We keep getting asked by chocolatiers and small bakeries for a machine that draws on their products: chocolate or icing lines on pralines, biscuits and cakes as they pass on a belt. I want us to build an enclosed robot cell with its own conveyor and a heated dosing head. Figure on ten a year. It should cost us no more than about €35,000 to build.

Products are up to 220 mm wide and 30 to 60 mm high, and the belt doesn't stop: 10 m/min, with 20 kg on it. The head has to follow a product over 650 mm of belt at up to 2 m/s and 10 m/s², and come back to the same spot within 0.5 mm. Allow 2 kg for the head. The customer's kettle stands alongside and feeds it at 3 bar through a heated hose; chocolate runs at up to 45 °C and sets if it cools. Everything that touches it gets washed daily, by an operator with at most one spanner. Belt height must be 850 to 920 mm, to meet their tables. Keep the lot within 2.2 m along the belt, 1.3 m deep and 2.4 m high, and under 350 kg for their goods lifts. They have one 230 V, 16 A socket and 6 bar air. Nobody may be able to reach the arms while they move, and stops follow IEC 60204-1.

You know our place: a food machinery builder with lathes, mills, a router, saws, welding, a laser and a press brake. For castings, mouldings, gears, grinding, wire forming, carbon tube and surface treatment we have regular suppliers, and we buy drives and controls from the usual trade houses.

# The design

**What the drawing asks of the arms**

The nozzle must cover 650 mm of belt travel across the belt's full 260 mm, with its tip from 30 mm above the belt upward. The nozzle sits 46 mm to the side of the platform's centre and 23 mm forward of it, so the platform has to reach about 360 mm from the middle.

The moving mass is 2 kg of head plus about 1 kg for the platform and half the rods. At 10 m/s² that is 30 N sideways on top of 29 N of weight.

**Why a delta, and how long its legs are**

A gantry would have to hurry its beam along with the head, and its greased rails would run above open food. A SCARA beside the belt carries its second drive out over the product. A delta keeps all three motors on the frame, and three pairs of parallel rods hold the head level.

The arms are 240 mm and the rods 560 mm, with shoulders 150 mm from the centre and 1,645 mm above the floor. At the rear corner of the window, a level move at 2 m/s asks 536 deg/s of the front arm. With 500 mm rods that leg would be stretched much straighter and would need about 975 deg/s.

**Shoulder drives**

With the far leg stretched, weight and acceleration put about 70 N into its rod pair: 70 N × 0.24 m × 0.89 = 15 N m. A 400 W servo with a 31:1 planetary gearhead gives 37 N m rated and 64 N m peak, at 3,000 / 31 = 97 rpm, or 580 deg/s. The remainder covers the rotor's inertia, the arm and the hose's pull. The gearhead's own output bearings carry the arm.

Each arm runs between two polyurethane buffers, which it meets 1 degree outside its range of -30 to 100 degrees. They act on the arm, so only the rotor's share of a runaway's energy passes through the gears.

**Arms, rods and balls**

Arms are 35 × 2 aluminium tube, bonded and dowelled to a milled hub and a turned elbow. Rods are 14 × 1 stainless tube. Carbon would save a few hundred grams of moving mass, but the price aim decides for steel, which also washes well. A rod buckles at π² × 193,000 × 868 / 560² = 5,270 N. I estimate 590 N if the brakes drop in at a power cut, still to be tested.

Hardened 12 mm balls run dry in acetal liners. Cup and liner reach 0.5 mm past the ball's equator, so a rod's force bears on a wall and can't lift the cup. Springs of 2 N/mm × 24 mm + 7 N = 55 N only keep the cups seated.

**Dosing at the nozzle**

A valve back at the kettle would be simpler, but 2 m of 6 mm hose holds 57 ml of chocolate behind it, and lines would end in a dribble. So the valve rides on the head.

A spring shuts the needle with 83 N. Air on the 20 mm piston around an 8 mm stem lifts it with 264 mm² × 0.6 N/mm² = 158 N. If air or power goes, it shuts.

The aluminium air cylinder stays on the robot. Below it a 316 valve body holds the product passages, and comes off on two fluted nuts that are turned by hand. Fingers give them about 0.5 N m, which is 0.5 / (0.2 × 0.005) = 500 N in each M5 stud; spring, product and the moving body's 0.9 kg pull with 83 + 15 + 18 = 116 N on both together. A room between the air seal and the product seal is open to the outside, so a leak shows and can't cross over. A cartridge heater with a thermal cut-out keeps the body warm.

**A heated hose that never kinks**

The hose is 16 mm across and flexes at every stroke. I allow 8 diameters, 128 mm, a rating that its order must name, and give it 130 mm everywhere it moves. Its length below the ceiling varies by about 340 mm. A loose loop would swing into the arms, so a spring balancer takes up the slack: 30 N on a pulley, 15 N in each leg of hose.

An upright pulley with its hose would stand 276 mm high, and the header has 252 mm. So the hose turns level over a bow of five rollers and goes round a pulley that lies flat on a slide. An acetal bell mouth with a flare of 122 mm radius guides it under the base plate, and a clamp under the platform keeps its pull off the valve.

**Frame and cabinet**

Bolted aluminium profile is quick, but its grooves fill with chocolate. The frame is welded 70 mm square 304 tube, 3 mm thick in the posts and 2 mm in the rails. A 5 mm wall throughout would add about 97 kg and bring the cell to about 382 kg.

The deck is welded all round to rails and posts, so spills can't run into the controls below. Under the conveyor 53 mm would stay open above it, room enough for a hand, so an apron is welded onto it in each belt opening and leaves at most 19 mm below the belt. The robot hangs from two roof beams on three columns. The guard doors are 8 mm and the side panes 6 mm polycarbonate.

**Conveyor**

The 260 mm belt slides on a folded bed between an 80 mm crowned drum and a 40 mm idler. With 200 N on it and friction of 0.35, the drum needs 200 × 0.35 × 0.041 = 2.9 N m; the worm gearmotor gives 12. The drum is pressed together, as a weld would pull it out of true.

**Making ten a year**

Ten sets don't repay a mould or a casting pattern. Sheet parts are laser cut and folded, tubes sawn and drilled in jigs, and blocks milled. 304 serves for the structure, 316 only for the metal parts of the valve that touch product. Servos, gearheads, hinges, slide, balancer and all electronics are bought.

**Cables and stopping**

The servos' cables climb inside the back right post, and air and sensor leads inside the back left one. The head's leads unplug at both ends and are tied to the hose.

At a stop the valve's air is dumped and the controller halts the head: 2 / 10 = 0.2 s. After 0.3 s the safety relay removes the torque and the brakes close. That is a category 1 stop.

**Assembly and service**

Weld the frame. Build the base plate, brackets, gearheads, arms and motors on the bench, and hang them as one unit. Then fit the rods and head, the conveyor, the controls and hose take-up, and last the panes, doors and roof. The belt has a pin joint, so it is changed with the conveyor standing. Worn liners push out through a hole in the cup.

**Check against the brief**

- Drawing window, 650 mm over the belt's full width: met; 739 mm.
- 2 m/s: met for level moves in the window, with 536 of 580 deg/s. Sloping moves at its rear corners would need up to about 650 deg/s, and level ones at the rim of the full 800 mm working circle about 680, so there the controller slows down. In the corners that leaves sloping moves 2 × 580 / 650 = 1.8 m/s, a miss that stays open. Is that enough for you? If not, gearheads of 25:1 would give 720 deg/s, with torque and buffers worked out anew.
- 10 m/s² with a 2 kg head: met; 15 N m for the load and about 14 for rotor, arm and hose, of 37 rated.
- Chocolate at 3 bar and 45 °C: shutting met, as 3 bar on the 8 mm stem lifts with at most 15 N against the spring's 83 N; keeping it fluid is to be tested.
- 0.5 mm repeatability: missed as drawn. Gear play of 3 arcmin is 0.21 mm at the elbow, and in the window's rear corners the three arms' play can add up to about 0.7 mm at the nozzle. It needs gearheads of 1 arcmin, for about 0.23 mm, and then a test.
- Products: met; the openings leave 75 mm above the belt, and the lane is up to 253 mm wide.
- Belt: speed met, 47 rpm × π × 0.082 m = 12 m/min; 20 kg met; height met, 883 mm.
- Size: depth and height met; length missed once the tunnels and the longer belt below are on. Without them it is 1,957 mm, depth 1,134 mm over panel and rear stop button, and height 2,112 mm to the roof gland. The hose's bend above that needs about 110 mm more.
- Mass: met by estimate, 285 kg without tunnels, longer belt and door locks, for which 65 kg is left; to be weighed with them.
- Supply: met; the rated currents add up to about 13 A of 16, with 6 bar air.
- Washing with one spanner: met for the valve, open for the hose. The valve body comes off by hand, and one 17 mm spanner opens nozzle, plug and the hose's union nut; with dome nuts and smaller hexagons it would take three, of 8, 14 and 17 mm. The needle's tip stays on the robot, where the washing instructions call for a brush and hot water, not just a cloth. The hose stays in too, and has to be flushed from the kettle's end; whether that gets it clean is still to be tried. That nuts, nozzle and plug stay tight on the moving head is to be tested.
- No reaching the arms: missed. The belt openings leave 75 mm above the belt, and the head comes within about 30 mm of them, where ISO 13857 asks for 850 mm; before delivery they need tunnels that reach 820 mm out, which makes 1,040 + 2 × 820 = 2,680 mm over all, and a belt about 360 mm longer at each end to carry the products through. A light curtain in the opening would see a hand too late. The guard doors have switches but no locks, and at 1.6 m/s a hand covers 0.48 m in the 0.3 s of a stop, so they need locks too. Where these sit on posts and panes, how their leads run, and how they hold until the torque is off has still to be worked out.
- IEC 60204-1 stop: designed as category 1; stopping time to be tested.
- €35,000: not costed; before release it needs a priced parts list, with tunnels, longer belt, locks and gearheads of 1 arcmin. Parts without moulds, steel rods and bought drives serve it.

Other weak spots: the ball joints run unsealed, so the liners' life among sugar and wash water needs an endurance run. With all three arms fully raised the hose would need about 17 mm more than the slide has, so the controller keeps the head lower. After a hard overrun the elbow ends about 2 mm under the ceiling, which a trial against the buffers must confirm.

The model that follows doesn't yet have the tunnels, the longer belt, the door locks or the gearheads of 1 arcmin, and the cell can't be released without them. May the tunnels and the belt take the length to 2.68 m, instead of your 2.2 m?

design.py (build123d, millimetres) builds the pieces and their assembly, and ends with product, the parts list, where each made piece names the folder of its shop programs. Its other words: bodies: what moves as one, the first standing still; joins: how the copies of a body hold; joints: a tree, each at 0 in the pose drawn; stops: copies that meet at the end of a range; loops: pins that close a linkage; couples: gears, screws, belts and cables; springs: their two ends; cables: drawn only; order: each copy with the way it comes from, and how far; show: about six seconds of the product at work; carries: the load of its use; yearly: how many are made in a year; spec: the ratings, loads, sizes and flows of such a product; drives: what moves each axis; tools: tool points with their payload; unit: two parts of one bought reducer or screw; tolerances: datums, sizes and fits that matter, by piece. Part 1 of 6:

FILE: design.py
"""Delta drawing cell: a three-arm delta with a heated dosing valve, over a belt, in a stainless steel enclosure."""
import math
from collections import defaultdict
from contextlib import contextmanager
from typing import NamedTuple

from build123d import *


# ---------------------------------------------------------------- sizes: frame
WIDTH, DEPTH, HEIGHT = 1040, 860, 2085
TUBE, TUBE_R = 70, 5
TUBE_WALL, RAIL_WALL = 3, 2  # of the posts and of the rails
SPAN_X, SPAN_Y = WIDTH - 2 * TUBE, DEPTH - 2 * TUBE
FOOT_Z, FOOT_PLATE, FOOT_D, FOOT_M = 90, 16, 110, 16
SKIN, DECK_T = 1.5, 2  # sheet thicknesses
BOTTOM_Z, DECK_RAIL_Z, HEADER_Z = 140, 678, 1831  # undersides of the three rings of rails
RIM_W, RIM_H, RIM_WALL, RIM_R = 40, 20, 2, 4
POST_Z, POST_TOP = FOOT_Z + FOOT_PLATE, HEIGHT - SKIN
FLOOR_Z, DECK_Z = BOTTOM_Z + TUBE, DECK_RAIL_Z + TUBE + DECK_T
FLOOR_INSET, DECK_INSET, CEILING_INSET = 28, 5, 30
FLOOR_GAP, DRAIN_R, DECK_GAP = 0.5, 2, 0.2  # from the floor to the posts, the corner of its notches, and the weld's gap at the deck
BASE_MID, BASE_H = (FLOOR_Z + DECK_RAIL_Z) / 2, DECK_RAIL_Z - FLOOR_Z
HEADER_H, HEADER_FLANGE, SEAM = POST_TOP - RIM_H - HEADER_Z - TUBE, 22, 2
BEAM_X, PAD_D, PAD_T, PAD_HOLE = 150, 340, 8, 100
NAMEPLATE, NAME_STUDS = (228, 60, 2), 180
ROOF_SCREWS = 0.3  # of the span, each side of the middle
VENT_D = 4  # lets the air out of a tube as it is welded shut

# ---------------------------------------------------------------- sizes: doors, panes and panel
GAP, PANE_T, GUARD_T = 3, 6, 8  # the thickness of side panes and guard doors
DOOR_DEEP, WALL_DEEP = 16.5, 18  # their flanges
GUARD_MID, GUARD_H = (DECK_Z + HEADER_Z) / 2, HEADER_Z - DECK_Z - 2 * GAP
HINGE_W, HINGE_H, HINGE_T, KNUCKLE_R, HINGE_HOLES = 54, 96, 10, 8, (17, 40)
GUARD_HINGES, BASE_HINGES = 453, 176  # above and below the door's middle
GUARD_LATCHES, BASE_LATCHES, LATCH_IN = 227, 192, 42
LATCH_HOLE, LATCH_GRIP, TONGUE_L = 22.3, 23.5, 39
KEEPER_W, KEEPER_DEEP, KEEPER_H, KEEPER_WALL = 20, 15, 24, 2
SILL_STOP_X, CORNER_STOP = 80, 30  # more keepers bear a push on a guard door: one on the deck, one so far above its lower edge
STRIP_T, HEAD_STRIP_H = 3, 23
GASKET_W, GASKET_T = 10, 6  # a shut door squeezes the foam by a third
EARTH_STUD, DOOR_EARTH, FLOOR_EARTH = 12, (80, -100), (-350, -250)  # length; from the hinge side and the middle of a door; on the floor
SIDE_PANE_W, PANE_BOLT_Y, PANE_BOLT_Z = 780, 378, 500
PANE_HOLE = 7  # leaves the pane room to grow when it is warm
BELT_GATE_W, BELT_GATE_Z = 320, 958
# An apron on the deck closes each belt opening under the conveyor. Its middle ends 19 below the belt's lower strand, which hangs slack.
APRON_W, APRON_H, APRON_MID, APRON_INSET = 360, 50, 272, 10  # width, height under the conveyor's sides, width between them, and from the pane
APRON_TOPS, APRON_CABLES = (61, 39), [(110, 16), (130, 12), (-120, 28)]  # the middle's height, left and right; where cables pass the right one
PANEL_X, PANEL_W, PANEL_D = 257.5, 315, 195
PANEL_Z, PANEL_H, PANEL_SLOPE = 793, 110, 6  # underside, height at the back, fall of the top in degrees
PANEL_Y = -DEPTH / 2 + DECK_INSET
MOUNT_T, MOUNT_Z = 5, 905
SCREEN, SCREEN_CUT, SCREEN_HOLES = (255, 155, 5), (221, 121), (240, 140)
GLAND_HOLE = 20.2

# ---------------------------------------------------------------- sizes: delta
AZIMUTHS = (270, 30, 150)
SHOULDER_R, SHOULDER_Z, ARM_L, ROD_L, WRIST_R, BALL_SPAN = 150, 1645, 240, 560, 50, 104
ARM_RANGE = (-30, 100)  # down from the horizontal; it gives a working circle of 800 over the belt
PARK = Vector(157, 325, 1192)  # the platform's centre
BRACKET_R, BRACKET_T, BRACKET_AT = 63, 16, 29  # BRACKET_AT and the like: along the shoulder's axis, from the arm's middle
PLATE_T, PLATE_R, PLATE_FLAT, PLATE_HOLE = 12, 215, 110, 60
PLATE_NOTCH = (138, 48)  # radius and width of the room for an upper buffer, and for the arm that runs into it
PLATE_Z = SHOULDER_Z + BRACKET_R
BRACKET_SCREWS, BRACKET_DOWELS = 40, (-20, 55)
BRACKET_DOWEL, BRACKET_DOWEL_IN, BRACKET_SLOT = 5, 9.5, 7  # the first dowel stands in a hole; the second only clocks the bracket, in a slot so long
COLUMN_D, COLUMN_R, COLUMN_TURN, COLUMN_THREAD = 30, 92, 30, 26
COLUMN_L = HEADER_Z - PAD_T - PLATE_Z - PLATE_T
CENTRE_D, CENTRE_WALL, CENTRE_L = 150, 8, 94
HOSE_D, HOSE_R, HOSE_REST_R = 16, 130, 100  # the heated hose; the radius of its centre line wherever it flexes, and where it lies still
# A bell mouth fills the centre tube. It keeps the hose off every edge, and on its radius, whichever way the head goes.
BELL_D, BELL_FLANGE, BELL_H, BELL_PLAY, BELL_EDGE = 154, 13, 106, 0.5, 3
BELL_THROAT, BELL_R, BELL_ANGLE, BELL_RISE, BELL_LIP = 36, HOSE_R - HOSE_D / 2, 56, 37.5, 5  # the flare's radius, its angle from the axis and its cone's height
BELL_SCREW_UP, BELL_THREAD = 20, 13  # three screws hold it through the tube's wall, clear of the hose
GEAR_RATIO, GEAR_PILOT, GEAR_PCD, GEAR_FLANGE_D, GEAR_FLANGE_T, GEAR_D = 31, 64, 79, 86, 5, 66
GEAR_AT, ADAPTER_AT, MOTOR_AT, MOTOR_END = BRACKET_AT + BRACKET_T, 121, 146, 350
MOTOR_W, MOTOR_PCD, MOTOR_PILOT, MOTOR_SHAFT, MOTOR_FLANGE_T = 60, 70, 50, 14, 8
MOTOR_PLUGS, PLUG_IN, PLUG_UP = (36, 66), 46, 40  # power and encoder plugs: from the motor's face, inward, upward
FLANGE_PCD, FLANGE_PILOT, FLANGE_DOWEL = 31.5, 20, 5  # ISO 9409-1-31.5, on the gearheads and the platform
HUB_D, HUB_BACK, HUB_FACE, HUB_PILOT_L, HUB_RECESS, HUB_WEB = 64, -18, 22, 3, 44, 12
HUB_NECK = HUB_FACE - HUB_BACK - 4
ARM_D, ARM_WALL, ARM_FROM, ARM_TO, ARM_SPIGOT = 35, 2, 56, 222, 25
BOND = 0.15  # epoxy between a tube and its spigot; rods cure in jigs that set their length
ARM_SPIGOT_D, ARM_CORE = ARM_D - 2 * (ARM_WALL + BOND), 22
CLOCK_D, CLOCK_AT = 4, 12  # a dowel through each spigot keeps the cross pin parallel to the shoulder
ARM_GAP = 0.4  # the dowels set the arm's length; the sawn tube stops short of hub and elbow, and the epoxy fills the seams
ARM_TUBE_L = ARM_TO - ARM_FROM - 2 * ARM_GAP
ELBOW_L, ELBOW_R, CROSS_D = 30, 6, 14
COLLAR_D, COLLAR_AT, SPOT_FACE_D = 18, 14.5, 19  # the cross pin's collar stops on a spot face, so far from the arm's middle
# The hub's neck meets a buffer of 85 Shore A polyurethane 1 degree outside the range. An overrun at 580 deg/s carries 5 to 10 J, and 14 J with the payload
# at 2 m/s: that is 8.8 of crush, 12 degrees, where metal would meet at 11. Only the rotor's 3.2 J pass through the gearhead, with 58 of its 64 N m.
STOP_R, STOP_D, STOP_L, STOP_OUTSIDE = 54, 40, 27, 1
STOP_ANGLES = [end + s * (STOP_OUTSIDE + math.degrees(math.asin((HUB_NECK + STOP_D) / 2 / STOP_R))) for end, s in zip(ARM_RANGE, (-1, 1))]
SLEEVE_D, SLEEVE_BORE, SLEEVE_FOOT, BUFFER_L, BUFFER_BORE = 14.8, 8.5, (20, 6.5), 20, 15
BALL_D, STUD_L, STUD_NECK, STUD_AF, STUD_HEX, STUD_M, STUD_THREAD = 12, 22, 6, 14, 5, 6, 12
STUD_SPAN = BALL_SPAN - 2 * STUD_L
CUP_R, CUP_NECK, CUP_CONE, CUP_SHANK, CUP_SPIGOT = 11, 9, (22, 27), 78, 20
# Cup and liner reach past the ball's equator, and a ramp leads on to the neck. A rod's force stands square to the cup's axis at any skew, so it bears
# on the liner's wall and can't lift the cup, whatever the friction; the springs' 55 N only keep it seated. With the payload a rod carries up to 290 N
# at 10 m/s2, and 590 N if the brakes fall in at a power cut; a stud's hardened neck bears 900 N.
CUP_RIM, CUP_RAMP = 0.5, 8
LINER_D, LINER_DEEP, LINER_PRESS, BALL_PLAY = 15, 7.5, 0.09, 0.15  # pressing a liner in takes up half the play
ROD_D, ROD_WALL = 14, 1
CUP_SPIGOT_D = ROD_D - 2 * (ROD_WALL + BOND)
SPRING_AT = 65  # along the rod from each ball: the upper coil passes its arm by 4 or more in every pose
SPRING_PIN, SPRING_SLOT, SPRING_FLOOR = 3, (19, 3.5), 4.5
SPRING_WIRE, SPRING_D, SPRING_COILS_L, BUSH_D, BUSH_L = 1.6, 12, 42, 4.5, 3  # each hook lies on a polymer bush, which turns on the pin
PLATFORM_T, PLATFORM_R, TUBE_WAY = 12, 58, (31, 30, 15)  # radius, azimuth and diameter of the hole for the air tubes
SPACER_D, SPACER_L, SPACER_R, SPACER_THREAD = 20, 60, 44, 19
SPACER_PILOT, SPACER_PILOT_L = 10, 4  # spigots at both ends locate the head on the platform
PRESS, DOWEL_PRESS, SLIP = 0.04, 0.02, 0.03  # interference of turned pins and shafts, and of dowels in their reamed holes; the play of a pilot

# ---------------------------------------------------------------- sizes: dosing head, from the top of its cylinder
HEAD_PLATE_T = 5
HEAD_Z = -PLATFORM_T / 2 - SPACER_L - HEAD_PLATE_T
VALVE_W, VALVE_DEEP, VALVE_H = 40, 36, 100
NEEDLE_Y, NOZZLE_X, NOSE_R, NOSE_H, NOZZLE_L = -23, -46, 12, 41, 18
VALVE_FRONT, VALVE_BACK = NEEDLE_Y - VALVE_DEEP // 2, NEEDLE_Y + VALVE_DEEP // 2
# The air cylinder stays on the robot. The valve body under it holds all that is wetted, and comes off on two hand nuts to be washed.
JOINT_Z, SPIGOT_D, SPIGOT_L = NOSE_H - VALVE_H, 16, 9
LEAK_H, WEEP_D = 4, 3  # a room between the air seal and the product seal, open to the outside
PISTON_D, PISTON_BORE_L, STEM_D, STROKE = 20, 34, 8, 2
PISTON_TOP, PISTON_L, GUIDE_END, NEEDLE_D = -22, 9, -63, 5
PISTON_RING, AIR_RING, STEM_RING = (16, 2, -28.3), (5.5, 1.5, -40), (5.5, 1.5, -60.5)  # bore, cord, height
# The needle runs on two PTFE bands, one on the piston and one on the dry side of the product seal; its steel stays clear of every bore.
BANDS = {"Piston band": (PISTON_D, -24.5), "Stem band": (STEM_D, -56)}  # the bore that it runs in, height
BAND_W, BAND_T, BAND_GROOVE, BAND_PLAY, BAND_SLIT, NEEDLE_GAP = 2.5, 1.5, 2.65, 0.03, 0.6, 0.15  # play and gap are radial
LEAD_IN, LEAD_ANGLE = 1.5, 30  # at the mouth of each bore that a ring slides into
SEAT_Z, SEAT_L, SEAT_D, SEAT_LAND, SEAT_PRESS = -72, 5, 3, 0.8, 0.08  # the seat is an insert in the needle's own guide bore
AIR_Z, INLET_Z, OUTLET_Z, HEATER_Z, PASSAGE_D = -32.5, -69, -81, -92, 5
PORT_M, PORT_PITCH, PORT_L, PORT_THREAD, PORT_AF = 10, 1, 12, 10, 17  # one spanner fits nozzle, plug and the hose's union nut
PORT_RING, PORT_GAP = (5.5, 1.5), 1.2  # a ring on each port's floor keeps the product from the thread; the hexagon stops on metal
HEATER_X, HEATER_D, HEATER_L, HEATER_SCREW, PROBE_AT = 7, 6, 30, 6, (14, -20)
VALVE_SCREWS = [(x, y) for x in (-15, 15) for y in (VALVE_FRONT + 5, VALVE_BACK - 5)]
VALVE_DOWEL, VALVE_DOWELS, DOWEL_IN = 4, [(x, NEEDLE_Y) for x in (-15, 15)], 7
DOWEL_PLAY = 0.1  # of the cylinder's dowels in head plate and valve body
BODY_STUDS, BODY_DOWEL = [(s * 14.5, NEEDLE_Y - s * 12.5) for s in (-1, 1)], (-14.5, NEEDLE_Y - 12.5)
BODY_STUD_L, BODY_STUD_IN = 60, 14
HAND_NUT = 22, 10  # diameter and height
SOLENOID_SCREWS, SOLENOID_PORTS, COIL_AT = 18, (53, 64), (58, -6)
HOSE_Y, HOSE_END = 8, -41  # where the hose ends, behind the cylinder
# The spring shuts the needle with 83 N, against 13 N from the product and 16 N from the seals; air at 6 bar lifts it with 158 N.
VALVE_SPRING = dict(wire=2, outer=17, active_coils=4.5, free_length=31, fitted_length=-PISTON_TOP)
COVER_X, COVER_Y, COVER_H, COVER_T, COVER_R = (21, 91), (-38, 12), 89, 1, 4
COVER_RETURN = 40  # its back
COVER_SCREWS, COVER_STAY = [(80, -24), (80, -2)], (-10, -52)  # in its top, and in its side
STAY_L = COVER_X[1] - COVER_T - VALVE_W // 2
TIP_Z = HEAD_Z - VALVE_H - NOZZLE_L
# A bend sleeve leads the hose into the platform, and a clamp collar under it grips both: no pull or whip reaches the swivel elbow.
JACKET_D, BEND_L, BEND_TAPER, BEND_TIP, BEND_SHOULDER = FLANGE_PILOT, 100, 20, 18, (26, 4)
GRIP_D, GRIP_H, GRIP_SQUEEZE, GRIP_SLIT, GRIP_SCREW = 40, 15, 0.4, 1.6, (15, -6)
TIES, TIE_W, TIE_REACH, TUBE_SIDE = (45, 75), 4, 5, 45  # above the platform; the tubes are tied on at this azimuth, and the orange leads opposite
WRAP_L, WRAP_PITCH, WRAP_BAND, WRAP_T = 226, 21, 16, 1.5  # a spiral wrap guards the hose higher up
HOSE_KNEE = HOSE_R * math.tan(math.radians(BELL_ANGLE / 2))  # from the bend sleeve's tip to the point that the hose leans about, and on from there to the wrap
WRAP_TIES = (8, 80)  # from the wrap's lower end

# ---------------------------------------------------------------- sizes: conveyor
BED_Z, BELT_T, BELT_W, ROLL_L = 881, 2, 260, 274
DRUM_X, DRUM_D, DRUM_WALL, IDLER_X, IDLER_D, IDLER_WALL = 937, 80, 3, -954, 40, 5
DRUM_Z, IDLER_Z = BED_Z - DRUM_D / 2, BED_Z - IDLER_D / 2
SIDE_Y, SIDE_T, SIDE_LIP, SIDE_X, SIDE_Z = 140, 3, 17, (-925, 860), (803, 878)
SIDE_OUT = SIDE_Y + SIDE_T
BED_X, BED_T, BED_FLANGE, BED_SCREWS, BED_SCREW_Z = SIDE_X, 2, 34, (-620, -194, 194, 620), 863
LEG_X, LEG_W, LEG_H, LEG_T, LEG_FEET, LEG_SCREWS, LEG_SCREW_Z = 410, 60, 78, 3, 100, 16, 817
TENSION_T, TENSION_H, TENSION_END, TENSION_BOLTS = 8, 32, -805, (-883, -828)
JACK_X, JACK_Y, JACK_LUG, JACK_L = -770, 14, (24, 24, 6), 60  # the bolts stand off the sides far enough for a socket and an open spanner
HEEL_OFF = 1  # each bolt pushes a heel on its arm, which slides clear of the side
IDLER_BEARING, DRUM_BEARING = (12, 32, 10, 18.4), (20, 42, 12, 27)  # 6201 and 6004: bore, outside, width, inner ring
AXLE_D, AXLE_THREAD, AXLE_RING = 15, 15, (16, 1.5, 5.7)  # the ring: diameter, wall, length
CHEEK_T, CHEEK_R, CHEEK_L, CHEEK_BOLTS = 8, 32, 197, [(x, z) for x in (-167, -125) for z in (-22, 22)]
HOUSING_T, HOUSING_EYE, HOUSING_BOLTS = 18, 37, [(-45, 18), (-65, 0), (-45, -18)]
NIPPLE_ANGLE = 30
NIP_X, NIP_H, NIP_T, NIP_GAP, NIP_SCREWS = (-73, -22), 76, 20, 2, [(-62, -20), (-62, 20)]  # fillers close the drum's nip at both edges of the belt
DRUM_END_L, STUB_D, STUB_COLLAR, STUB_OUT = 25, 25, (28, 4), 16
CROWN, CROWN_L = 0.4, 60  # the drum falls off toward its ends, which keeps the belt in the middle
FLOAT, SLOT_W = 0.5, 8  # end float of the drum's bearings; the width of slots for M6
HOUSING_Y = SIDE_OUT + CHEEK_T
BEARING_Y = HOUSING_Y + FLOAT
MOTOR_PLATE_T, WORM_PILOT, WORM_PCD, WORM_FLANGE = 10, 50, 68, 7
# The gearmotor rides on the drive stub alone; its plate is a torque arm, with a rubber bush on a pin.
TORQUE_AT, TORQUE_GAP, TORQUE_PIN, TORQUE_PIN_L, TORQUE_HOLE = HOUSING_BOLTS[1], 7, 16, 20, 24
WORM_Y, WORM_SLEEVE = HOUSING_Y + HOUSING_T + TORQUE_GAP + MOTOR_PLATE_T, (30, 92)  # its hollow shaft, from the flange
DRIVE_D, DRIVE_FILLET, KEY = 14, 0.8, (5, 25, 3)  # key DIN 6885: width, length, depth in the shaft
DRIVE_FROM, DRIVE_END, KEY_Y = WORM_Y + WORM_SLEEVE[0], WORM_Y + WORM_SLEEVE[1] - 1, WORM_Y + sum(WORM_SLEEVE) / 2
END_WASHER = (6.4, 17, 3)  # DIN 7349
SCRAPER_X, SCRAPER_T, SCRAPER_Z, SCRAPER_SCREWS = -40, 12, (-110, -40.8), (-60, -82)  # its edge presses 0.5 into the belt, and is set in slots
CLAMP_Z, TAB_T = 835, 4  # the row of screws that holds guides and sensors
GUIDE_X, GUIDE, GUIDE_Z, GUIDE_SCREWS = (-430, 330), (165, 20, 14), 896, 20
GUIDE_PITCH = TENSION_BOLTS[1] - TENSION_BOLTS[0]
GUIDE_FACE, GUIDE_ROD, GUIDE_ROD_IN = 115, 80, 8  # the faces stand in one line, and nuts on two rods set each from 75 to 123
EYE_X, EXIT_X, EYE_SCREWS, TAB_SCREWS, EXIT_SCREWS = -13, 702, 12, 9, (-17, 12)
EYE_Z, EYE_OFF, EYE_SLOT = BED_Z + BELT_T + 4, 15, 22  # sensors and reflector stand outside the sides, and are set in slots

# ---------------------------------------------------------------- sizes: controls and services
BACKPLATE, BOARD_Y = (820, 420, 2), -90  # it stands on two uprights, 340 behind the front door
UPRIGHT_X, BOARD_SCREWS, UPRIGHT_L = 390, 190, DECK_Z - DECK_T - FLOOR_Z - SKIN
BOARD_BOLTS = [(x, y) for x in (-UPRIGHT_X, UPRIGHT_X) for y in (-BOARD_SCREWS, BOARD_SCREWS)]
TOP_ROW, DUCT_Y, LOW_ROW, DUCT_L = 110, -30, -130, 720
RAIL_FROM, RAILS = -370, {TOP_ROW: ("Mounting rail", 400), LOW_ROW: ("Terminal rail", 620)}
DRIVE_XS, INVERTER_X, FILTER_X, UNIT_SCREWS = (200, 260, 320), 120, 340, 60
POST_HOLE_D, POST_HOLE_Y, POST_HOLES_LOW, POST_HOLES_HIGH = 25, 385, (520, 570, 620), (1935, 1985, 2035)
SERVO_HOLE_D = 36  # a motor's plug of 19 passes beside a cable, and is guided through the post's open top
DECK_GLANDS = [(330, 260), (380, 260), (380, -300)]
MOUNT_GLAND, PANEL_GLAND = (430, 768), (345, -520)
MAINS_AT, AIR_AT, SWITCH_AT, SWITCH_SCREWS = (200, -170), (260, -170), (-200, 120), 18  # on the right wall
AIR_UNIT_AT, AIR_UNIT_SCREWS = (238, 0), [(-56, -16), (56, 16)]  # on its outside
STATION_AT, STATION_SCREWS = (478, 1100), 55  # a second stop button behind the back left post, for the infeed and the back door
TUBE_GLAND, SOCKETS, SOCKET_HOLE = (-245, -190), [(-84, -233), (-76, -211), (-245, -155)], 10.2  # in the ceiling
CLIP_AZIMUTH, CLIP_UP, CLIP_LOOP = 241, 11, (13.5, 7.5)  # on the centre tube; the middle of its loop, from its screw
# In the header the hose turns level over a bow of rollers, goes round a pulley that lies flat on a slide, and comes back to a gland that grips it.
HOSE_Z, HOSE_GRIP_X, HOSE_GLAND, HOSE_GLAND_M = 1970, 95, (-35, -2 * HOSE_R), 25  # its level, the gland that grips it, and the one in the roof
SHEAVE_W, SHEAVE_LIP, SHEAVE_FLOAT, SHEAVE_PLAY = 22, 6, 0.4, 0.1  # of rollers and pulley
ROLLERS, ROLLER_ROOT, ROLLER_PIN, ROLLER_OFF = 5, 10, 10, 12  # ROLLER_OFF: from the hose to their bracket
BOW_FOOT_X, BOW_FOOT_Y, BOW_STUDS, FOOT_T = (58, 110), 50, [(70, 38), (98, 38)], 3
TAKE_UP, TAKE_UP_PARKED, TAKE_UP_W = (195, 375), 260, 70  # the pulley's centre: at its two stops, and with the head parked; the width of its plate
TRACK, TRACK_WAIST, TRACK_PITCH, TRACK_SCREWS, TRACK_HOLE = (238, 15, 10), 12.6, 40, 6, (3.5, 6, 4.5)  # profile rail, miniature 15; hole, counterbore, depth
CARRIAGE, CARRIAGE_GAP, CARRIAGE_HOLES, END_BUFFER = (58.8, 32, 16), 4, 25, (20, 16)
PULLEY_PIN, PULLEY_NECK, PULLEY_FLANGE, CORD_Z, CORD_D, CORD_GROOVE = 12, 16, (48, 5), 1934, 2, (12, 2.5)  # the balancer's cord, and the groove for its eye
BALANCER_X, BALANCER_STUDS, BALANCER_R = 472, 56, 40
LAMP_AT, LAMP_SCREWS, WARMER_AT, WARMER_SCREWS = (310, 20), 105, (-205, 288), 55
GROMMETS = {"Post grommet": (POST_HOLE_D, 20, TUBE_WALL), "Servo grommet": (SERVO_HOLE_D, 32, TUBE_WALL), "Ceiling grommet": (12, 8, SKIN)}  # hole, bore, wall
EDGE_TRIMS = {"Pad trim": (PAD_HOLE, PAD_HOLE - 5, PAD_T), "Plate trim": (PLATE_HOLE, PLATE_HOLE - 5, PLATE_T)}
INLET_D = 25

X, Y, Z = Vector(1, 0, 0), Vector(0, 1, 0), Vector(0, 0, 1)
UP, DOWN = (Align.CENTER, Align.CENTER, Align.MIN), (Align.CENTER, Align.CENTER, Align.MAX)
BOTH = (-1, 1)
PITCH = {3: 0.5, 4: 0.7, 5: 0.8, 6: 1, 8: 1.25, 10: 1.5, 12: 1.75, 16: 2}
CLEAR = {3: 3.4, 4: 4.5, 5: 5.5, 6: 6.6, 8: 9, 12: 13.5}
CLINCH = {4: (5.4, 7.9, 2), 5: (6.4, 8.7, 2), 6: (8.7, 11, 4)}  # self-clinching nuts: hole, body, height
RIVET_NUT = (7, 7.8, 9.8, 5.5)  # M5 with a small countersunk head: hole, head, length as set, thread
LARGE_WASHER = (5.3, 15, 1)  # ISO 7093, on the panes: bore, outside, thickness
POINT = 1 / math.tan(math.radians(59))  # a drill's point, for each millimetre of radius


# ---------------------------------------------------------------- modelling aids
def at(origin, z=Z, x=None):
    return Plane(origin=origin, x_dir=x, z_dir=z).location


def polar(r, angle):
    return r * math.cos(math.radians(angle)), r * math.sin(math.radians(angle))


def outline(corners):
    """A face from its corners, (x, y) or (x, y, radius)."""
    points, ends, edges = [Vector(*c[:2]) for c in corners], [], []
    for k, (corner, p) in enumerate(zip(corners, points)):
        a, b = (points[k - 1] - p).normalized(), (points[(k + 1) % len(points)] - p).normalized()
        r, half = corner[2] if len(corner) > 2 else 0, math.radians(a.get_angle(b)) / 2
        ends.append((p + a * (r / math.tan(half)), p + (a + b).normalized() * (r / math.sin(half) - r), p + b * (r / math.tan(half))) if r else (p, None, p))
    for (start, middle, end), (following, _, _) in zip(ends, ends[1:] + ends[:1]):
        if middle is not None:
            edges.append(Edge.make_three_point_arc(start, middle, end))
        if (following - end).length > 1e-5:
            edges.append(Edge.make_line(end, following))
    face = Face(Wire(edges))
    return face if face.normal_at().Z > 0 else -face


def folded(line, t, r=None):
    """The section of a sheet of thickness t whose middle follows line, with inside radius r at the bends."""
    points, sides = [Vector(*p) for p in line], ([], [])
    normals = [Z.cross((b - a).normalized()) for a, b in zip(points, points[1:])]
    for p, a, b in zip(points, normals[:1] + normals, normals + normals[-1:]):
        turn = a.cross(b).Z
        for side, sign in zip(sides, BOTH):
            q = p + (a + b) * (sign * t / 2 / (1 + a.dot(b)))
            side.append((q.X, q.Y, 0 if abs(turn) < 1e-6 else (r or t) + t * (turn * sign < 0)))
    return outline(sides[0] + sides[1][::-1])


def slab(face, plane, start, end, mode=Mode.ADD):
    """Extrudes a face that is drawn in plane, from start to end along the plane's normal."""
    extrude(plane.offset(start) * face, amount=end - start, dir=plane.z_dir, mode=mode)


def spin(profile, mode=Mode.ADD):
    """Revolves a half section of (radius, z) corners about z."""
    revolve(Plane.XZ * outline(profile), Axis.Z, mode=mode)


def rod(d, start, end, mode=Mode.ADD):
    with Locations((0, 0, start)):
        Cylinder(d / 2, end - start, align=UP, mode=mode)


def block(x, y, z, mode=Mode.ADD):
    with Locations((sum(x) / 2, sum(y) / 2, sum(z) / 2)):
        Box(x[1] - x[0], y[1] - y[0], z[1] - z[0], mode=mode)


def hexagon(flats, start, end, mode=Mode.ADD):
    slab(outline([polar(flats / math.sqrt(3), a) for a in range(0, 360, 60)]), Plane.XY, start, end, mode)


def rectangle(w, h, r=0, centre=(0, 0)):
    return outline([(centre[0] + x * w / 2, centre[1] + y * h / 2, r) for x, y in ((-1, -1), (1, -1), (1, 1), (-1, 1))])


def pierce(places, d, reach=30):
    """Round holes along z, through a sheet that lies near z = 0."""
    if places:
        with Locations(*places):
            Cylinder(d / 2, 2 * reach, mode=Mode.SUBTRACT)


class Bore(NamedTuple):
    """A drilled hole; depth is that of its full diameter."""
    at: tuple
    along: Vector
    d: float
    depth: float
    tap: float = 0
    thread: float = 0
    pitch: float = 0
    sink: float = 0
    reamed: bool = False
    flat: bool = False


def tapped(at, along, m, thread, pitch=0, depth=0):
    pitch = pitch or PITCH[m]
    return Bore(at, along, round(m - pitch + 0.001, 1), depth or thread + 3 * pitch, m, thread, pitch)


def tapped_through(at, along, m, wall):
    return tapped(at, along, m, wall + 2 * PITCH[m])


def for_rivet_nut(at, along, wall):
    return Bore(at, along, RIVET_NUT[0], wall + 1, sink=RIVET_NUT[1])


def for_clinch_nut(at, along, m, wall):
    """The nut's body stands on the far side."""
    return Bore(at, along, CLINCH[m][0], wall + 1)


def drill(holes):
    cutters = []
    for hole in holes:
        r, mouth = hole.d / 2, [(hole.d / 2, 0)]
        if hole.tap:
            mouth = [(hole.tap / 2, 0), (hole.tap / 2, hole.thread), (r, hole.thread)]
        elif hole.sink:
            mouth = [(hole.sink / 2, 0), (r, hole.sink / 2 - r)]
        section = Plane.XZ * outline([(0, -1), (mouth[0][0], -1), *mouth, (r, hole.depth), (0, hole.depth + (0 if hole.flat else r * POINT))])
        cutters.append(at(hole.at, hole.along) * Solid.revolve(section, 360, Axis.Z))
    for cutter in cutters:
        add(cutter, mode=Mode.SUBTRACT)


def threads(holes):
    return [{"male": False, "d": h.tap, "pitch": h.pitch, "from": list(Vector(h.at)), "to": list(Vector(h.at) + h.along * h.thread)} for h in holes if h.tap]


def male(d, start, end, pitch=0, centre=(0, 0)):
    return [{"male": True, "d": d, "pitch": pitch or PITCH[d], "from": [*centre, start], "to": [*centre, end]}]


def spot(place, x=0, y=0, z=0):
    """A point of a placed frame, in the product's coordinates."""
    return (place * Pos(x, y, z)).position


def way(place, direction=Z):
    return spot(place, *direction) - place.position


# Each side of the cell as seen from outside: x to the right, y up from the floor, z outward.
FRONT, RIGHT = at((0, -DEPTH / 2, 0), -Y, X), at((WIDTH / 2, 0, 0), X, Y)
BACK, LEFT = at((0, DEPTH / 2, 0), Y, -X), at((-WIDTH / 2, 0, 0), -X, -Y)
SIDES = [(FRONT, SPAN_X), (BACK, SPAN_X), (LEFT, SPAN_Y), (RIGHT, SPAN_Y)]
POSTS = {"Front left post": (-1, -1), "Front right post": (1, -1), "Back left post": (-1, 1), "Back right post": (1, 1)}


class Door(NamedTuple):
    name: str
    side: Location
    span: float
    middle: float
    hinges: float
    latches: float
    thick: float
    hinge_post: str
    latch_post: str

    def hinge_places(self):
        return [self.side * Pos(GAP / 2 - self.span / 2, self.middle + s * self.hinges) for s in BOTH]

    def latch_places(self):
        return [self.side * Pos(self.span / 2 - LATCH_IN, self.middle + s * self.latches) for s in BOTH]


DOORS = [Door("Front door", FRONT, SPAN_X, BASE_MID, BASE_HINGES, BASE_LATCHES, SKIN, "Front left post", "Front right post"),
         Door("Side door", LEFT, SPAN_Y, BASE_MID, BASE_HINGES, BASE_LATCHES, SKIN, "Back left post", "Front left post"),
         Door("Front guard", FRONT, SPAN_X, GUARD_MID, GUARD_HINGES, GUARD_LATCHES, GUARD_T, "Front left post", "Front right post"),
         Door("Back guard", BACK, SPAN_X, GUARD_MID, GUARD_HINGES, GUARD_LATCHES, GUARD_T, "Back right post", "Back left post")]
STATION = BACK * Pos(*STATION_AT)
SPARE_BOLTS = [FRONT * Pos((GAP - SPAN_X) / 2 - HINGE_HOLES[0], GUARD_MID + s * HINGE_HOLES[1]) for s in BOTH]  # they close the holes for a third hinge
PANE_BOLTS = [(y * PANE_BOLT_Y, k * PANE_BOLT_Z) for y in BOTH for k in (-1, 0, 1)]


# ---------------------------------------------------------------- frame
def box_tube(w, h, wall, r, length, holes=()):
    with BuildPart() as tube:
        with BuildSketch():
            RectangleRounded(w, h, r)
            RectangleRounded(w - 2 * wall, h - 2 * wall, max(r - wall, 0.01), mode=Mode.SUBTRACT) if r > wall else Rectangle(w - 2 * wall, h - 2 * wall,
                mode=Mode.SUBTRACT)
        extrude(amount=length)
        drill(holes)
    return tube.part


def round_tube(d, wall, length, holes=()):
    with BuildPart() as tube:
        rod(d, 0, length)
        rod(d - 2 * wall, 0, length, Mode.SUBTRACT)
        drill(holes)
    return tube.part


def post_place(name):
    x, y = POSTS[name]
    return Vector(x * (WIDTH - TUBE) / 2, y * (DEPTH - TUBE) / 2, POST_Z)


def cable_ways(name):  # cables run inside the posts
    x, y = POSTS[name]
    heights = POST_HOLES_LOW + POST_HOLES_HIGH if y > 0 else POST_HOLES_LOW[:1] if x < 0 else ()
    return [Vector(x * SPAN_X / 2, y * POST_HOLE_Y, z) for z in heights]


def post_grommet(name):
    return "Servo grommet" if name == "Back right post" else "Post grommet"


def post_holes(name):
    (x, y), origin, holes = POSTS[name], post_place(name), []
    for door in DOORS:
        if door.hinge_post == name:
            for hinge in door.hinge_places():
                holes += [for_rivet_nut(spot(hinge, -HINGE_HOLES[0], s * HINGE_HOLES[1]) - origin, -way(hinge), TUBE_WALL) for s in BOTH]
            if door.thick == GUARD_T:  # the lead of the switch in the upper hinge
                holes.append(Bore(spot(hinge, -HINGE_HOLES[0]) - origin, -way(hinge), 8, TUBE_WALL + 1))
    if name == "Front left post":
        holes += [for_rivet_nut(place.position - origin, Y, TUBE_WALL) for place in SPARE_BOLTS]
    if name == "Back left post":
        holes += [*[for_rivet_nut(spot(STATION, 0, s * STATION_SCREWS) - origin, -Y, TUBE_WALL) for s in BOTH], Bore(STATION.position - origin, -Y, 8, TUBE_WALL + 1)]
    holes += [for_rivet_nut(Vector(x * WIDTH / 2, y * PANE_BOLT_Y, GUARD_MID + k * PANE_BOLT_Z) - origin, X * -x, TUBE_WALL) for k in (-1, 0, 1)]
    return holes + [Bore(mouth - origin, X * x, GROMMETS[post_grommet(name)][0], TUBE_WALL + 1) for mouth in cable_ways(name)]


def post(name):
    return box_tube(TUBE, TUBE, TUBE_WALL, TUBE_R, POST_TOP - POST_Z, post_holes(name))


def make_front_left_post():
    return post("Front left post")


def make_front_right_post():
    return post("Front right post")


def make_back_left_post():
    return post("Back left post")


def make_back_right_post():
    return post("Back right post")


def rail_holes(length):
    return [Bore((-TUBE / 2, 0, length / 2), X, VENT_D, RAIL_WALL + 1)]


def make_long_rail():
    return box_tube(TUBE, TUBE, RAIL_WALL, TUBE_R, SPAN_X, rail_holes(SPAN_X))


def make_short_rail():
    return box_tube(TUBE, TUBE, RAIL_WALL, TUBE_R, SPAN_Y, rail_holes(SPAN_Y))


def rim_holes(length):
    return [for_rivet_nut((0, RIM_H / 2, length * (0.5 + s * ROOF_SCREWS)), -Y, RIM_WALL) for s in BOTH]


def make_long_rim():
    return box_tube(RIM_W, RIM_H, RIM_WALL, RIM_R, SPAN_X, rim_holes(SPAN_X))


def make_short_rim():
    return box_tube(RIM_W, RIM_H, RIM_WALL, RIM_R, SPAN_Y, rim_holes(SPAN_Y))


UPRIGHT_HOLES = [for_rivet_nut((0, -RIM_H / 2, BASE_MID + s * BOARD_SCREWS - FLOOR_Z - SKIN), Y, RIM_WALL) for s in BOTH]


def make_upright():
    return box_tube(RIM_W, RIM_H, RIM_WALL, RIM_R, UPRIGHT_L, UPRIGHT_HOLES)


def flat(face, t, cuts=(), holes=()):
    """A flat piece on z = 0. cuts: faces, or (places, diameter) for round holes; holes: those that are drilled."""
    with BuildPart() as piece:
        slab(face, Plane.XY, 0, t)
        for cut in cuts:
            pierce(*cut) if isinstance(cut, tuple) else slab(cut, Plane.XY, 0, t, Mode.SUBTRACT)
        drill(holes)
    return piece.part


def disc(d):
    return Face(Wire.make_circle(d / 2))


FOOT_PLATE_HOLES = [tapped_through((0, 0, FOOT_PLATE), -Z, FOOT_M, FOOT_PLATE)]


def make_foot_plate():
    return flat(rectangle(TUBE, TUBE, TUBE_R), FOOT_PLATE, holes=FOOT_PLATE_HOLES)


def between_posts(inset, gap, corner):
    w, d, x, y = WIDTH / 2 - inset, DEPTH / 2 - inset, SPAN_X / 2 - gap, SPAN_Y / 2 - gap
    quarter = [(w, y), (x, y, corner), (x, d)]
    return outline([(sx * p[0], sy * p[1], *p[2:]) for sx, sy in ((1, 1), (-1, 1), (-1, -1), (1, -1)) for p in quarter[::sx * sy]])


def make_floor():  # the corners of its notches stay open, and drain the cabinet
    return flat(between_posts(FLOOR_INSET, FLOOR_GAP, DRAIN_R), SKIN)


LEG_BOLTS = [(x * LEG_X, y * LEG_FEET) for x in BOTH for y in BOTH]


def make_deck():
    """Its notches follow the posts' round corners, and it is seal-welded all round, to rails and posts: nothing runs into the cabinet."""
    return flat(between_posts(DECK_INSET, DECK_GAP, TUBE_R + DECK_GAP), DECK_T, [(LEG_BOLTS, CLEAR[6]), (DECK_GLANDS, GLAND_HOLE)])


LAMP_BOLTS = [(LAMP_AT[0] + s * LAMP_SCREWS, LAMP_AT[1]) for s in BOTH]
WARMER_BOLTS = [(WARMER_AT[0], WARMER_AT[1] + s * WARMER_SCREWS) for s in BOTH]


def make_ceiling():
    cuts = [([(0, 0)], PAD_D + 8), (LAMP_BOLTS + WARMER_BOLTS, CLEAR[5]), ([TUBE_GLAND], GLAND_HOLE), (SOCKETS, SOCKET_HOLE),
        ([LAMP_AT, WARMER_AT], GROMMETS["Ceiling grommet"][0])]
    return flat(rectangle(SPAN_X - 1, DEPTH - 2 * CEILING_INSET), SKIN, cuts)


COLUMNS = [polar(COLUMN_R, a + COLUMN_TURN) for a in AZIMUTHS]


def make_roof_pad():
    return flat(disc(PAD_D), PAD_T, [(COLUMNS, CLEAR[12]), ([(0, 0)], PAD_HOLE)])


ROOF_BOLTS = [tuple(spot(side, s * span * ROOF_SCREWS, 0, -RIM_W / 2))[:2] for side, span in SIDES for s in BOTH]


def make_roof():
    return flat(rectangle(WIDTH, DEPTH, TUBE_R), SKIN, [(ROOF_BOLTS, CLEAR[5] + 1), ([HOSE_GLAND], HOSE_GLAND_M + 0.2)])


def tray(w, h, deep, cuts=()):
    """A sheet whose face lies on z = 0, with four flanges folded back to z = -deep."""
    corner = 2 * SKIN + 0.5  # the corners are welded shut and ground after folding, but drawn open
    with BuildPart() as piece:
        for plane, across, along in ((Plane.XZ, w, h), (Plane.YZ, h, w)):
            edge = (across - SKIN) / 2
            slab(folded([(-edge, -deep), (-edge, -SKIN / 2), (edge, -SKIN / 2), (edge, -deep)], SKIN), plane, corner - along / 2, along / 2 - corner)
        for places, d in cuts:
            pierce(places, d)
    return piece.part


NAME_HOLES = [(s * NAME_STUDS / 2, 0) for s in BOTH]


def make_front_header():
    return tray(SPAN_X - 2 * SEAM, HEADER_H, HEADER_FLANGE, [(NAME_HOLES, CLEAR[4])])


def make_back_header():
    return tray(SPAN_X - 2 * SEAM, HEADER_H, HEADER_FLANGE)


def make_side_header():
    return tray(SPAN_Y - 2 * SEAM, HEADER_H, HEADER_FLANGE)


def make_nameplate():
    return flat(rectangle(*NAMEPLATE[:2], 2), NAMEPLATE[2], [(NAME_HOLES, 4)])


def make_back_wall():
    return tray(SPAN_X, BASE_H, WALL_DEEP)


SWITCH_BOLTS = [(SWITCH_AT[0] + s * SWITCH_SCREWS, SWITCH_AT[1] + s * SWITCH_SCREWS) for s in BOTH]


AIR_UNIT_BOLTS = [(AIR_UNIT_AT[0] + x, AIR_UNIT_AT[1] + y) for x, y in AIR_UNIT_SCREWS]


def make_right_wall():
    return tray(SPAN_Y, BASE_H, WALL_DEEP, [([MAINS_AT], INLET_D + 0.2), ([AIR_AT], GLAND_HOLE), ([SWITCH_AT], 10), (SWITCH_BOLTS, CLEAR[4]),
        (AIR_UNIT_BOLTS, CLEAR[6])])


# ---------------------------------------------------------------- doors, panes and panel
def door_cuts(door):
    screws = [(GAP / 2 - door.span / 2 + HINGE_HOLES[0], k * door.hinges + s * HINGE_HOLES[1]) for k in BOTH for s in BOTH]
    return [(screws, CLEAR[5]), ([(door.span / 2 - LATCH_IN, s * door.latches) for s in BOTH], LATCH_HOLE)]


def make_front_door():
    return tray(SPAN_X - 2 * GAP, BASE_H - 2 * GAP, DOOR_DEEP, door_cuts(DOORS[0]))


def make_side_door():
    return tray(SPAN_Y - 2 * GAP, BASE_H - 2 * GAP, DOOR_DEEP, door_cuts(DOORS[1]))


def make_front_guard():
    w, h, x, y = SPAN_X / 2 - GAP, GUARD_H / 2, PANEL_X - PANEL_W / 2 - GAP, MOUNT_Z + GAP - GUARD_MID
    return flat(outline([(-w, -h, 3), (x, -h, 3), (x, y, 6), (w, y, 3), (w, h, 3), (-w, h, 3)]), GUARD_T, door_cuts(DOORS[2]))


def make_back_guard():
    return flat(rectangle(SPAN_X - 2 * GAP, GUARD_H, 3), GUARD_T, door_cuts(DOORS[3]))


def make_side_pane():
    w, h, x, y = SIDE_PANE_W / 2, GUARD_H / 2 + GAP, BELT_GATE_W / 2, BELT_GATE_Z - GUARD_MID
    return flat(outline([(-w, -h, 3), (-x, -h, 3), (-x, y, 8), (x, y, 8), (x, -h, 3), (w, -h, 3), (w, h, 3), (-w, h, 3)]), PANE_T, [(PANE_BOLTS, PANE_HOLE)])


def make_head_strip():
    return flat(rectangle(SPAN_X - 2, HEAD_STRIP_H), STRIP_T)


def make_door_stop():
    return flat(rectangle(KEEPER_W, BASE_H), STRIP_T)


def make_front_sill():
    return flat(rectangle(SPAN_X - 2 * KEEPER_W, KEEPER_W), STRIP_T)


def make_side_sill():
    return flat(rectangle(SPAN_Y - 2 * KEEPER_W, KEEPER_W), STRIP_T)


def make_keeper():
    return box_tube(KEEPER_W, KEEPER_DEEP, KEEPER_WALL, KEEPER_WALL, KEEPER_H)


def apron(top, cables=()):
    """Measured from the middle of its lower edge."""
    w, h, m = APRON_W / 2, APRON_H, APRON_MID / 2
    face = outline([(-w, 0), (w, 0), (w, h, 3), (m, h, 3), (m, top, 3), (-m, top, 3), (-m, h, 3), (-w, h, 3)])
    return flat(face, SKIN, [(cables, GROMMETS["Ceiling grommet"][0])])


def make_left_apron():
    return apron(APRON_TOPS[0])


def make_right_apron():
    return apron(APRON_TOPS[1], APRON_CABLES)


CHASSIS_T, CHASSIS_LIP, CHASSIS_BACK, GUSSET, GUSSET_X = 2, 24, 96, 85, 132
PANEL_BOLTS = [(x * 120, z) for x in BOTH for z in (35, 80)]  # from the middle of the panel's lower back edge
SHELL_BOLTS, SHELL_BOLT_Z, STOP_BUTTON, RESET_BUTTON = (-40, -160), 15, (-78, 48), (-135, 48)
MOUNT_HOLES = [tapped_through((x, PANEL_Z - DECK_Z + z, MOUNT_T), -Z, 5, MOUNT_T) for x, z in PANEL_BOLTS]
CHASSIS_W = PANEL_W - 2 * SKIN
CHASSIS_HOLES = [for_clinch_nut((s * CHASSIS_W / 2, y, SHELL_BOLT_Z), X * -s, 4, CHASSIS_T) for s in BOTH for y in SHELL_BOLTS]
PANEL_TOP = at((0, -PANEL_D / 2, PANEL_H - PANEL_D / 2 * math.tan(math.radians(PANEL_SLOPE))), Z.rotate(Axis.X, PANEL_SLOPE), X)
SCREEN_BOLTS = [(x * SCREEN_HOLES[0] / 2, y * SCREEN_HOLES[1] / 2) for x in BOTH for y in BOTH]


def make_panel_mount():
    left, right, top = -PANEL_W / 2, SPAN_X / 2 - PANEL_X, MOUNT_Z - DECK_Z
    gland = (MOUNT_GLAND[0] - PANEL_X, MOUNT_GLAND[1] - DECK_Z)
    return flat(outline([(left, 0), (right, 0), (right, top), (left, top, 3)]), MOUNT_T, [([gland], GLAND_HOLE)], MOUNT_HOLES)

def make_panel_chassis():
    t, front, edge = CHASSIS_T, 5 - PANEL_D, (CHASSIS_W - CHASSIS_T) / 2
    with BuildPart() as chassis:
        slab(folded([(-edge, CHASSIS_LIP), (-edge, t / 2), (edge, t / 2), (edge, CHASSIS_LIP)], t), Plane.XZ, 2 * t + 1, -front)
        slab(folded([(-20, t / 2), (-t / 2, t / 2), (-t / 2, CHASSIS_BACK)], t), Plane.YZ, 2 * t - edge, edge - 2 * t)
        pierce([(PANEL_GLAND[0] - PANEL_X, PANEL_GLAND[1] - PANEL_Y)], GLAND_HOLE)
        drill([Bore((x, 0, z), -Y, CLEAR[5], t + 1) for x, z in PANEL_BOLTS] + CHASSIS_HOLES)
    return chassis.part


def make_panel_gusset():  # carries a hand that leans on the panel
    return flat(outline([(5, 0), (GUSSET, 0), (GUSSET, 5), (5, GUSSET), (0, GUSSET), (0, 5)]), CHASSIS_T)


def make_panel_shell():
    t, top, slope = SKIN, Plane(PANEL_TOP), math.radians(PANEL_SLOPE)
    ahead, behind, edge, front = 3 - PANEL_D / 2, PANEL_D / 2 - 1, (PANEL_W - t) / 2, t / 2 - PANEL_D

    def middle(y):
        return y, PANEL_H + y * math.tan(slope) - t / 2 / math.cos(slope)

    def under(y):
        return tuple(spot(PANEL_TOP, 0, y, -8))[1:]

    with BuildPart() as shell:
        across = Plane(top.origin, X, -top.y_dir)
        slab(folded([(-edge, -8), (-edge, -t / 2), (edge, -t / 2), (edge, -8)], t), across, -behind, -ahead)
        slab(folded([middle(-PANEL_D / 2), middle(front), (front, 0)], t), Plane.YZ, 2 * t - edge, edge - 2 * t)
        for s in BOTH:
            cheek = outline([under(behind), under(ahead), (front + t, under(ahead)[1] - 2), (front + t, 0), (under(behind)[0], 0)])
            slab(cheek, Plane.YZ, s * edge - t / 2, s * edge + t / 2)
        slab(rectangle(*SCREEN_CUT, 3), top, -t, 0, Mode.SUBTRACT)
        drill([Bore(spot(PANEL_TOP, *p), -top.z_dir, CLEAR[4], t + 1) for p in SCREEN_BOLTS])
        drill([Bore((s * PANEL_W / 2, y, SHELL_BOLT_Z), X * -s, 5, t + 1) for s in BOTH for y in SHELL_BOLTS])
        drill([Bore((PANEL_W / 2, *p), -X, LATCH_HOLE, t + 1) for p in (STOP_BUTTON, RESET_BUTTON)])
    return shell.part


# ---------------------------------------------------------------- delta
class Leg(NamedTuple):
    drive: Location  # at the shoulder: x outward, y down, z along its axis toward the motor
    angle: float
    elbow: Vector
    wrist: Vector


def leg(azimuth, platform):
    """Where one leg stands when the platform's centre is at platform."""
    out = Vector(*polar(1, azimuth))
    shoulder, wrist = out * SHOULDER_R + Z * SHOULDER_Z, platform + out * WRIST_R
    reach = wrist - shoulder
    angle = math.atan2(-reach.Z, reach.dot(out)) - math.acos((reach.length**2 + ARM_L**2 - ROD_L**2) / (2 * ARM_L * math.hypot(reach.Z, reach.dot(out))))
    return Leg(at(shoulder, Z.cross(out), out), math.degrees(angle), shoulder + (out * math.cos(angle) - Z * math.sin(angle)) * ARM_L, wrist)


def around(r, t, azimuth):
    return tuple(Vector(r, t).rotate(Axis.Z, azimuth))[:2]


BRACKET_MID = BRACKET_AT + BRACKET_T / 2
CENTRE_BOLTS = [polar((CENTRE_D - CENTRE_WALL) / 2, a + 90) for a in AZIMUTHS]
PLATE_BOLTS = [around(SHOULDER_R + s * BRACKET_SCREWS, BRACKET_MID, a) for a in AZIMUTHS for s in BOTH]
PLATE_DOWELS = [around(SHOULDER_R + x, BRACKET_MID, a) for a in AZIMUTHS for x in BRACKET_DOWELS]
BASE_PLATE_HOLES = [*[Bore((*p, 0), Z, CLEAR[8], PLATE_T + 1) for p in PLATE_BOLTS], *[Bore((*p, 0), Z, CLEAR[4], PLATE_T + 1) for p in CENTRE_BOLTS],
                    *[Bore((*p, 0), Z, BRACKET_DOWEL - DOWEL_PRESS, PLATE_T + 2, reamed=True) for p in PLATE_DOWELS],
                    *[Bore((*p, 0), Z, CLEAR[12], PLATE_T + 1, sink=26.9) for p in COLUMNS]]


def make_base_plate():
    half = [(PLATE_R, PLATE_FLAT / 2, 10), (PLATE_R, PLATE_NOTCH[1] / 2, 3), (PLATE_NOTCH[0], PLATE_NOTCH[1] / 2, 5)]
    corners = [(*around(r, s * t, a), blend) for a in sorted(AZIMUTHS) for s in BOTH for r, t, blend in half[::-s]]
    return flat(outline(corners), PLATE_T, [([(0, 0)], PLATE_HOLE)], BASE_PLATE_HOLES)


def end_holes(length, m, thread):
    return [tapped((0, 0, 0), Z, m, thread), tapped((0, 0, length), -Z, m, thread)]


def pillar(d, length, m, thread, edge=0.5):
    """A round bar, tapped at both ends."""
    with BuildPart() as piece:
        rod(d, 0, length)
        chamfer(piece.edges().filter_by(GeomType.CIRCLE), edge)
        drill(end_holes(length, m, thread))
    return piece.part


def make_column():
    return pillar(COLUMN_D, COLUMN_L, 12, COLUMN_THREAD)


CLIP = at((*polar(CENTRE_D / 2, CLIP_AZIMUTH), CLIP_UP), polar(1, CLIP_AZIMUTH), polar(1, CLIP_AZIMUTH + 90))
BELL_BOLTS = [at((*polar(CENTRE_D / 2, a + 30), BELL_SCREW_UP), polar(1, a + 30), Z) for a in AZIMUTHS]
CENTRE_HOLES = [*[tapped((*p, CENTRE_L), -Z, 4, 10) for p in CENTRE_BOLTS], *[Bore(p.position, -way(p), CLEAR[4], CENTRE_WALL + 1) for p in BELL_BOLTS],
                tapped_through(CLIP.position, -way(CLIP), 5, CENTRE_WALL)]


def make_centre_tube():
    return round_tube(CENTRE_D, CENTRE_WALL, CENTRE_L, CENTRE_HOLES)


BELL_SPIGOT_R = (CENTRE_D - BELL_PLAY) / 2 - CENTRE_WALL
BELL_HOLES = [tapped(spot(p, 0, 0, BELL_SPIGOT_R - CENTRE_D / 2) + Z * BELL_FLANGE, -way(p), 4, BELL_THREAD) for p in BELL_BOLTS]


def bell_section():
    """From the mouth upward."""
    throat, mouth = BELL_THROAT / 2, BELL_THROAT / 2 + BELL_RISE * math.tan(math.radians(BELL_ANGLE))
    return outline([(throat, BELL_H, BELL_EDGE), (throat, BELL_RISE, BELL_R), (mouth, 0, BELL_LIP), (BELL_D / 2, 0, 1.5), (BELL_D / 2, BELL_FLANGE),
        (BELL_SPIGOT_R, BELL_FLANGE), (BELL_SPIGOT_R, BELL_H - 1), (BELL_SPIGOT_R - 1, BELL_H)])


def make_bell_mouth():
    with BuildPart() as bell:
        revolve(Plane.XZ * bell_section(), Axis.Z)
        drill(BELL_HOLES)
    return bell.part


GEAR_BOLTS = [polar(GEAR_PCD / 2, 22.5 + 45 * k) for k in range(8)]
STOPS = [polar(STOP_R, a) for a in STOP_ANGLES]
BRACKET_FACE_HOLES = [tapped_through((*p, BRACKET_T), -Z, m, BRACKET_T) for m, places in ((4, GEAR_BOLTS), (8, STOPS)) for p in places]
BRACKET_FOOT = Plane((0, -BRACKET_R, BRACKET_T / 2), X, -Y)
BRACKET_EDGE_HOLES = [tapped((s * BRACKET_SCREWS, -BRACKET_R, BRACKET_T / 2), Y, 8, 16) for s in BOTH]
BRACKET_DOWEL_HOLE = Bore((BRACKET_DOWELS[0], -BRACKET_R, BRACKET_T / 2), Y, BRACKET_DOWEL + DOWEL_PRESS, BRACKET_DOWEL_IN, reamed=True)


def bracket_slot():
    with BuildSketch() as sketch:
        with Locations((BRACKET_DOWELS[1], 0)):
            SlotOverall(BRACKET_SLOT, BRACKET_DOWEL_HOLE.d)
    return sketch.face()


def bracket_outline():
    r = BRACKET_R
    return outline([(-r, -r), (r, -r), (r, r, r), (-r, r, r)])


def make_drive_bracket():
    with BuildPart() as bracket:
        slab(bracket_outline(), Plane.XY, 0, BRACKET_T)
        rod(GEAR_PILOT, 0, BRACKET_T, Mode.SUBTRACT)
        chamfer(bracket.edges().filter_by(GeomType.CIRCLE).filter_by(lambda e: e.radius < BRACKET_R - 1).sort_by(Axis.Z)[-1], 0.5)
        drill([*BRACKET_FACE_HOLES, *BRACKET_EDGE_HOLES, BRACKET_DOWEL_HOLE])
        slab(bracket_slot(), BRACKET_FOOT, -BRACKET_DOWEL_IN, 0, Mode.SUBTRACT)
    return bracket.part


def make_arm_stop():
    return round_tube(STOP_D, (STOP_D - BUFFER_BORE) / 2, BUFFER_L)


SLEEVE_PROFILE = [(SLEEVE_FOOT[0] / 2, 0), (SLEEVE_FOOT[0] / 2, SLEEVE_FOOT[1]), (SLEEVE_D / 2, SLEEVE_FOOT[1]), (SLEEVE_D / 2, STOP_L - 0.3),
    (SLEEVE_D / 2 - 0.3, STOP_L)]


def make_stop_sleeve():  # its foot stands on the bracket, and the bolt's flange keeps the buffer on
    with BuildPart() as sleeve:
        spin([(SLEEVE_BORE / 2, 0), *SLEEVE_PROFILE, (SLEEVE_BORE / 2, STOP_L)])
    return sleeve.part


HUB_BOLTS, HUB_DOWEL = [polar(FLANGE_PCD / 2, 45 * k) for k in range(1, 8)], polar(FLANGE_PCD / 2, 0)
HUB_PILOT_D = FLANGE_PILOT - 0.02
HUB_CLOCK = Bore((ARM_FROM + CLOCK_AT, 0, ARM_SPIGOT_D / 2), -Z, CLOCK_D - DOWEL_PRESS, ARM_SPIGOT_D + 2, reamed=True)


def hub_outline(to=ARM_FROM):
    with BuildSketch() as sketch:
        Circle(HUB_D / 2)
        Rectangle(to, HUB_NECK, align=(Align.MIN, Align.CENTER))
        fillet(sketch.vertices().filter_by(lambda v: 20 < v.X < HUB_D / 2), 8)
    return sketch.face()


def make_arm_hub():
    with BuildPart() as hub:
        slab(hub_outline(), Plane.XY, HUB_BACK, HUB_FACE)
        rod(HUB_PILOT_D, HUB_FACE, HUB_FACE + HUB_PILOT_L)
        chamfer(hub.edges().sort_by(Axis.Z)[-1], 0.5)
        rod(HUB_RECESS, HUB_BACK, HUB_FACE - HUB_WEB, Mode.SUBTRACT)
        slab(disc(ARM_SPIGOT_D), Plane.YZ, ARM_FROM, ARM_FROM + ARM_SPIGOT)
        chamfer(hub.faces().sort_by(Axis.X)[-1].edges(), 0.5)
        slab(disc(ARM_CORE), Plane.YZ, ARM_FROM, ARM_FROM + ARM_SPIGOT, Mode.SUBTRACT)
        pierce(HUB_BOLTS, CLEAR[5])
        pierce([HUB_DOWEL], FLANGE_DOWEL - DOWEL_PRESS)
        drill([HUB_CLOCK])
    return hub.part


ARM_TUBE_HOLES = [Bore((ARM_D / 2, 0, z), -X, CLOCK_D, ARM_D + 2, reamed=True) for z in (CLOCK_AT - ARM_GAP, ARM_TUBE_L + ARM_GAP - CLOCK_AT)]


def make_arm_tube():
    return round_tube(ARM_D, ARM_WALL, ARM_TUBE_L, ARM_TUBE_HOLES)


ELBOW_PROFILE = [(0, ELBOW_L), (ARM_D / 2, ELBOW_L, ELBOW_R), (ARM_D / 2, 0), (ARM_SPIGOT_D / 2, 0), (ARM_SPIGOT_D / 2, 0.5 - ARM_SPIGOT),
    (ARM_SPIGOT_D / 2 - 0.5, -ARM_SPIGOT), (0, -ARM_SPIGOT)]
ELBOW_CORE = Bore((0, 0, -ARM_SPIGOT), Z, ARM_CORE, ARM_SPIGOT)
SPOT_FACE = Bore((ARM_D / 2, 0, ARM_L - ARM_TO), -X, SPOT_FACE_D, ARM_D / 2 - COLLAR_AT, flat=True)
CROSS_HOLE = Bore((COLLAR_AT, 0, ARM_L - ARM_TO), -X, CROSS_D, COLLAR_AT + ARM_D / 2 + 2, sink=CROSS_D + 1, reamed=True)
ELBOW_CLOCK = HUB_CLOCK._replace(at=(ARM_SPIGOT_D / 2, 0, -CLOCK_AT), along=-X)
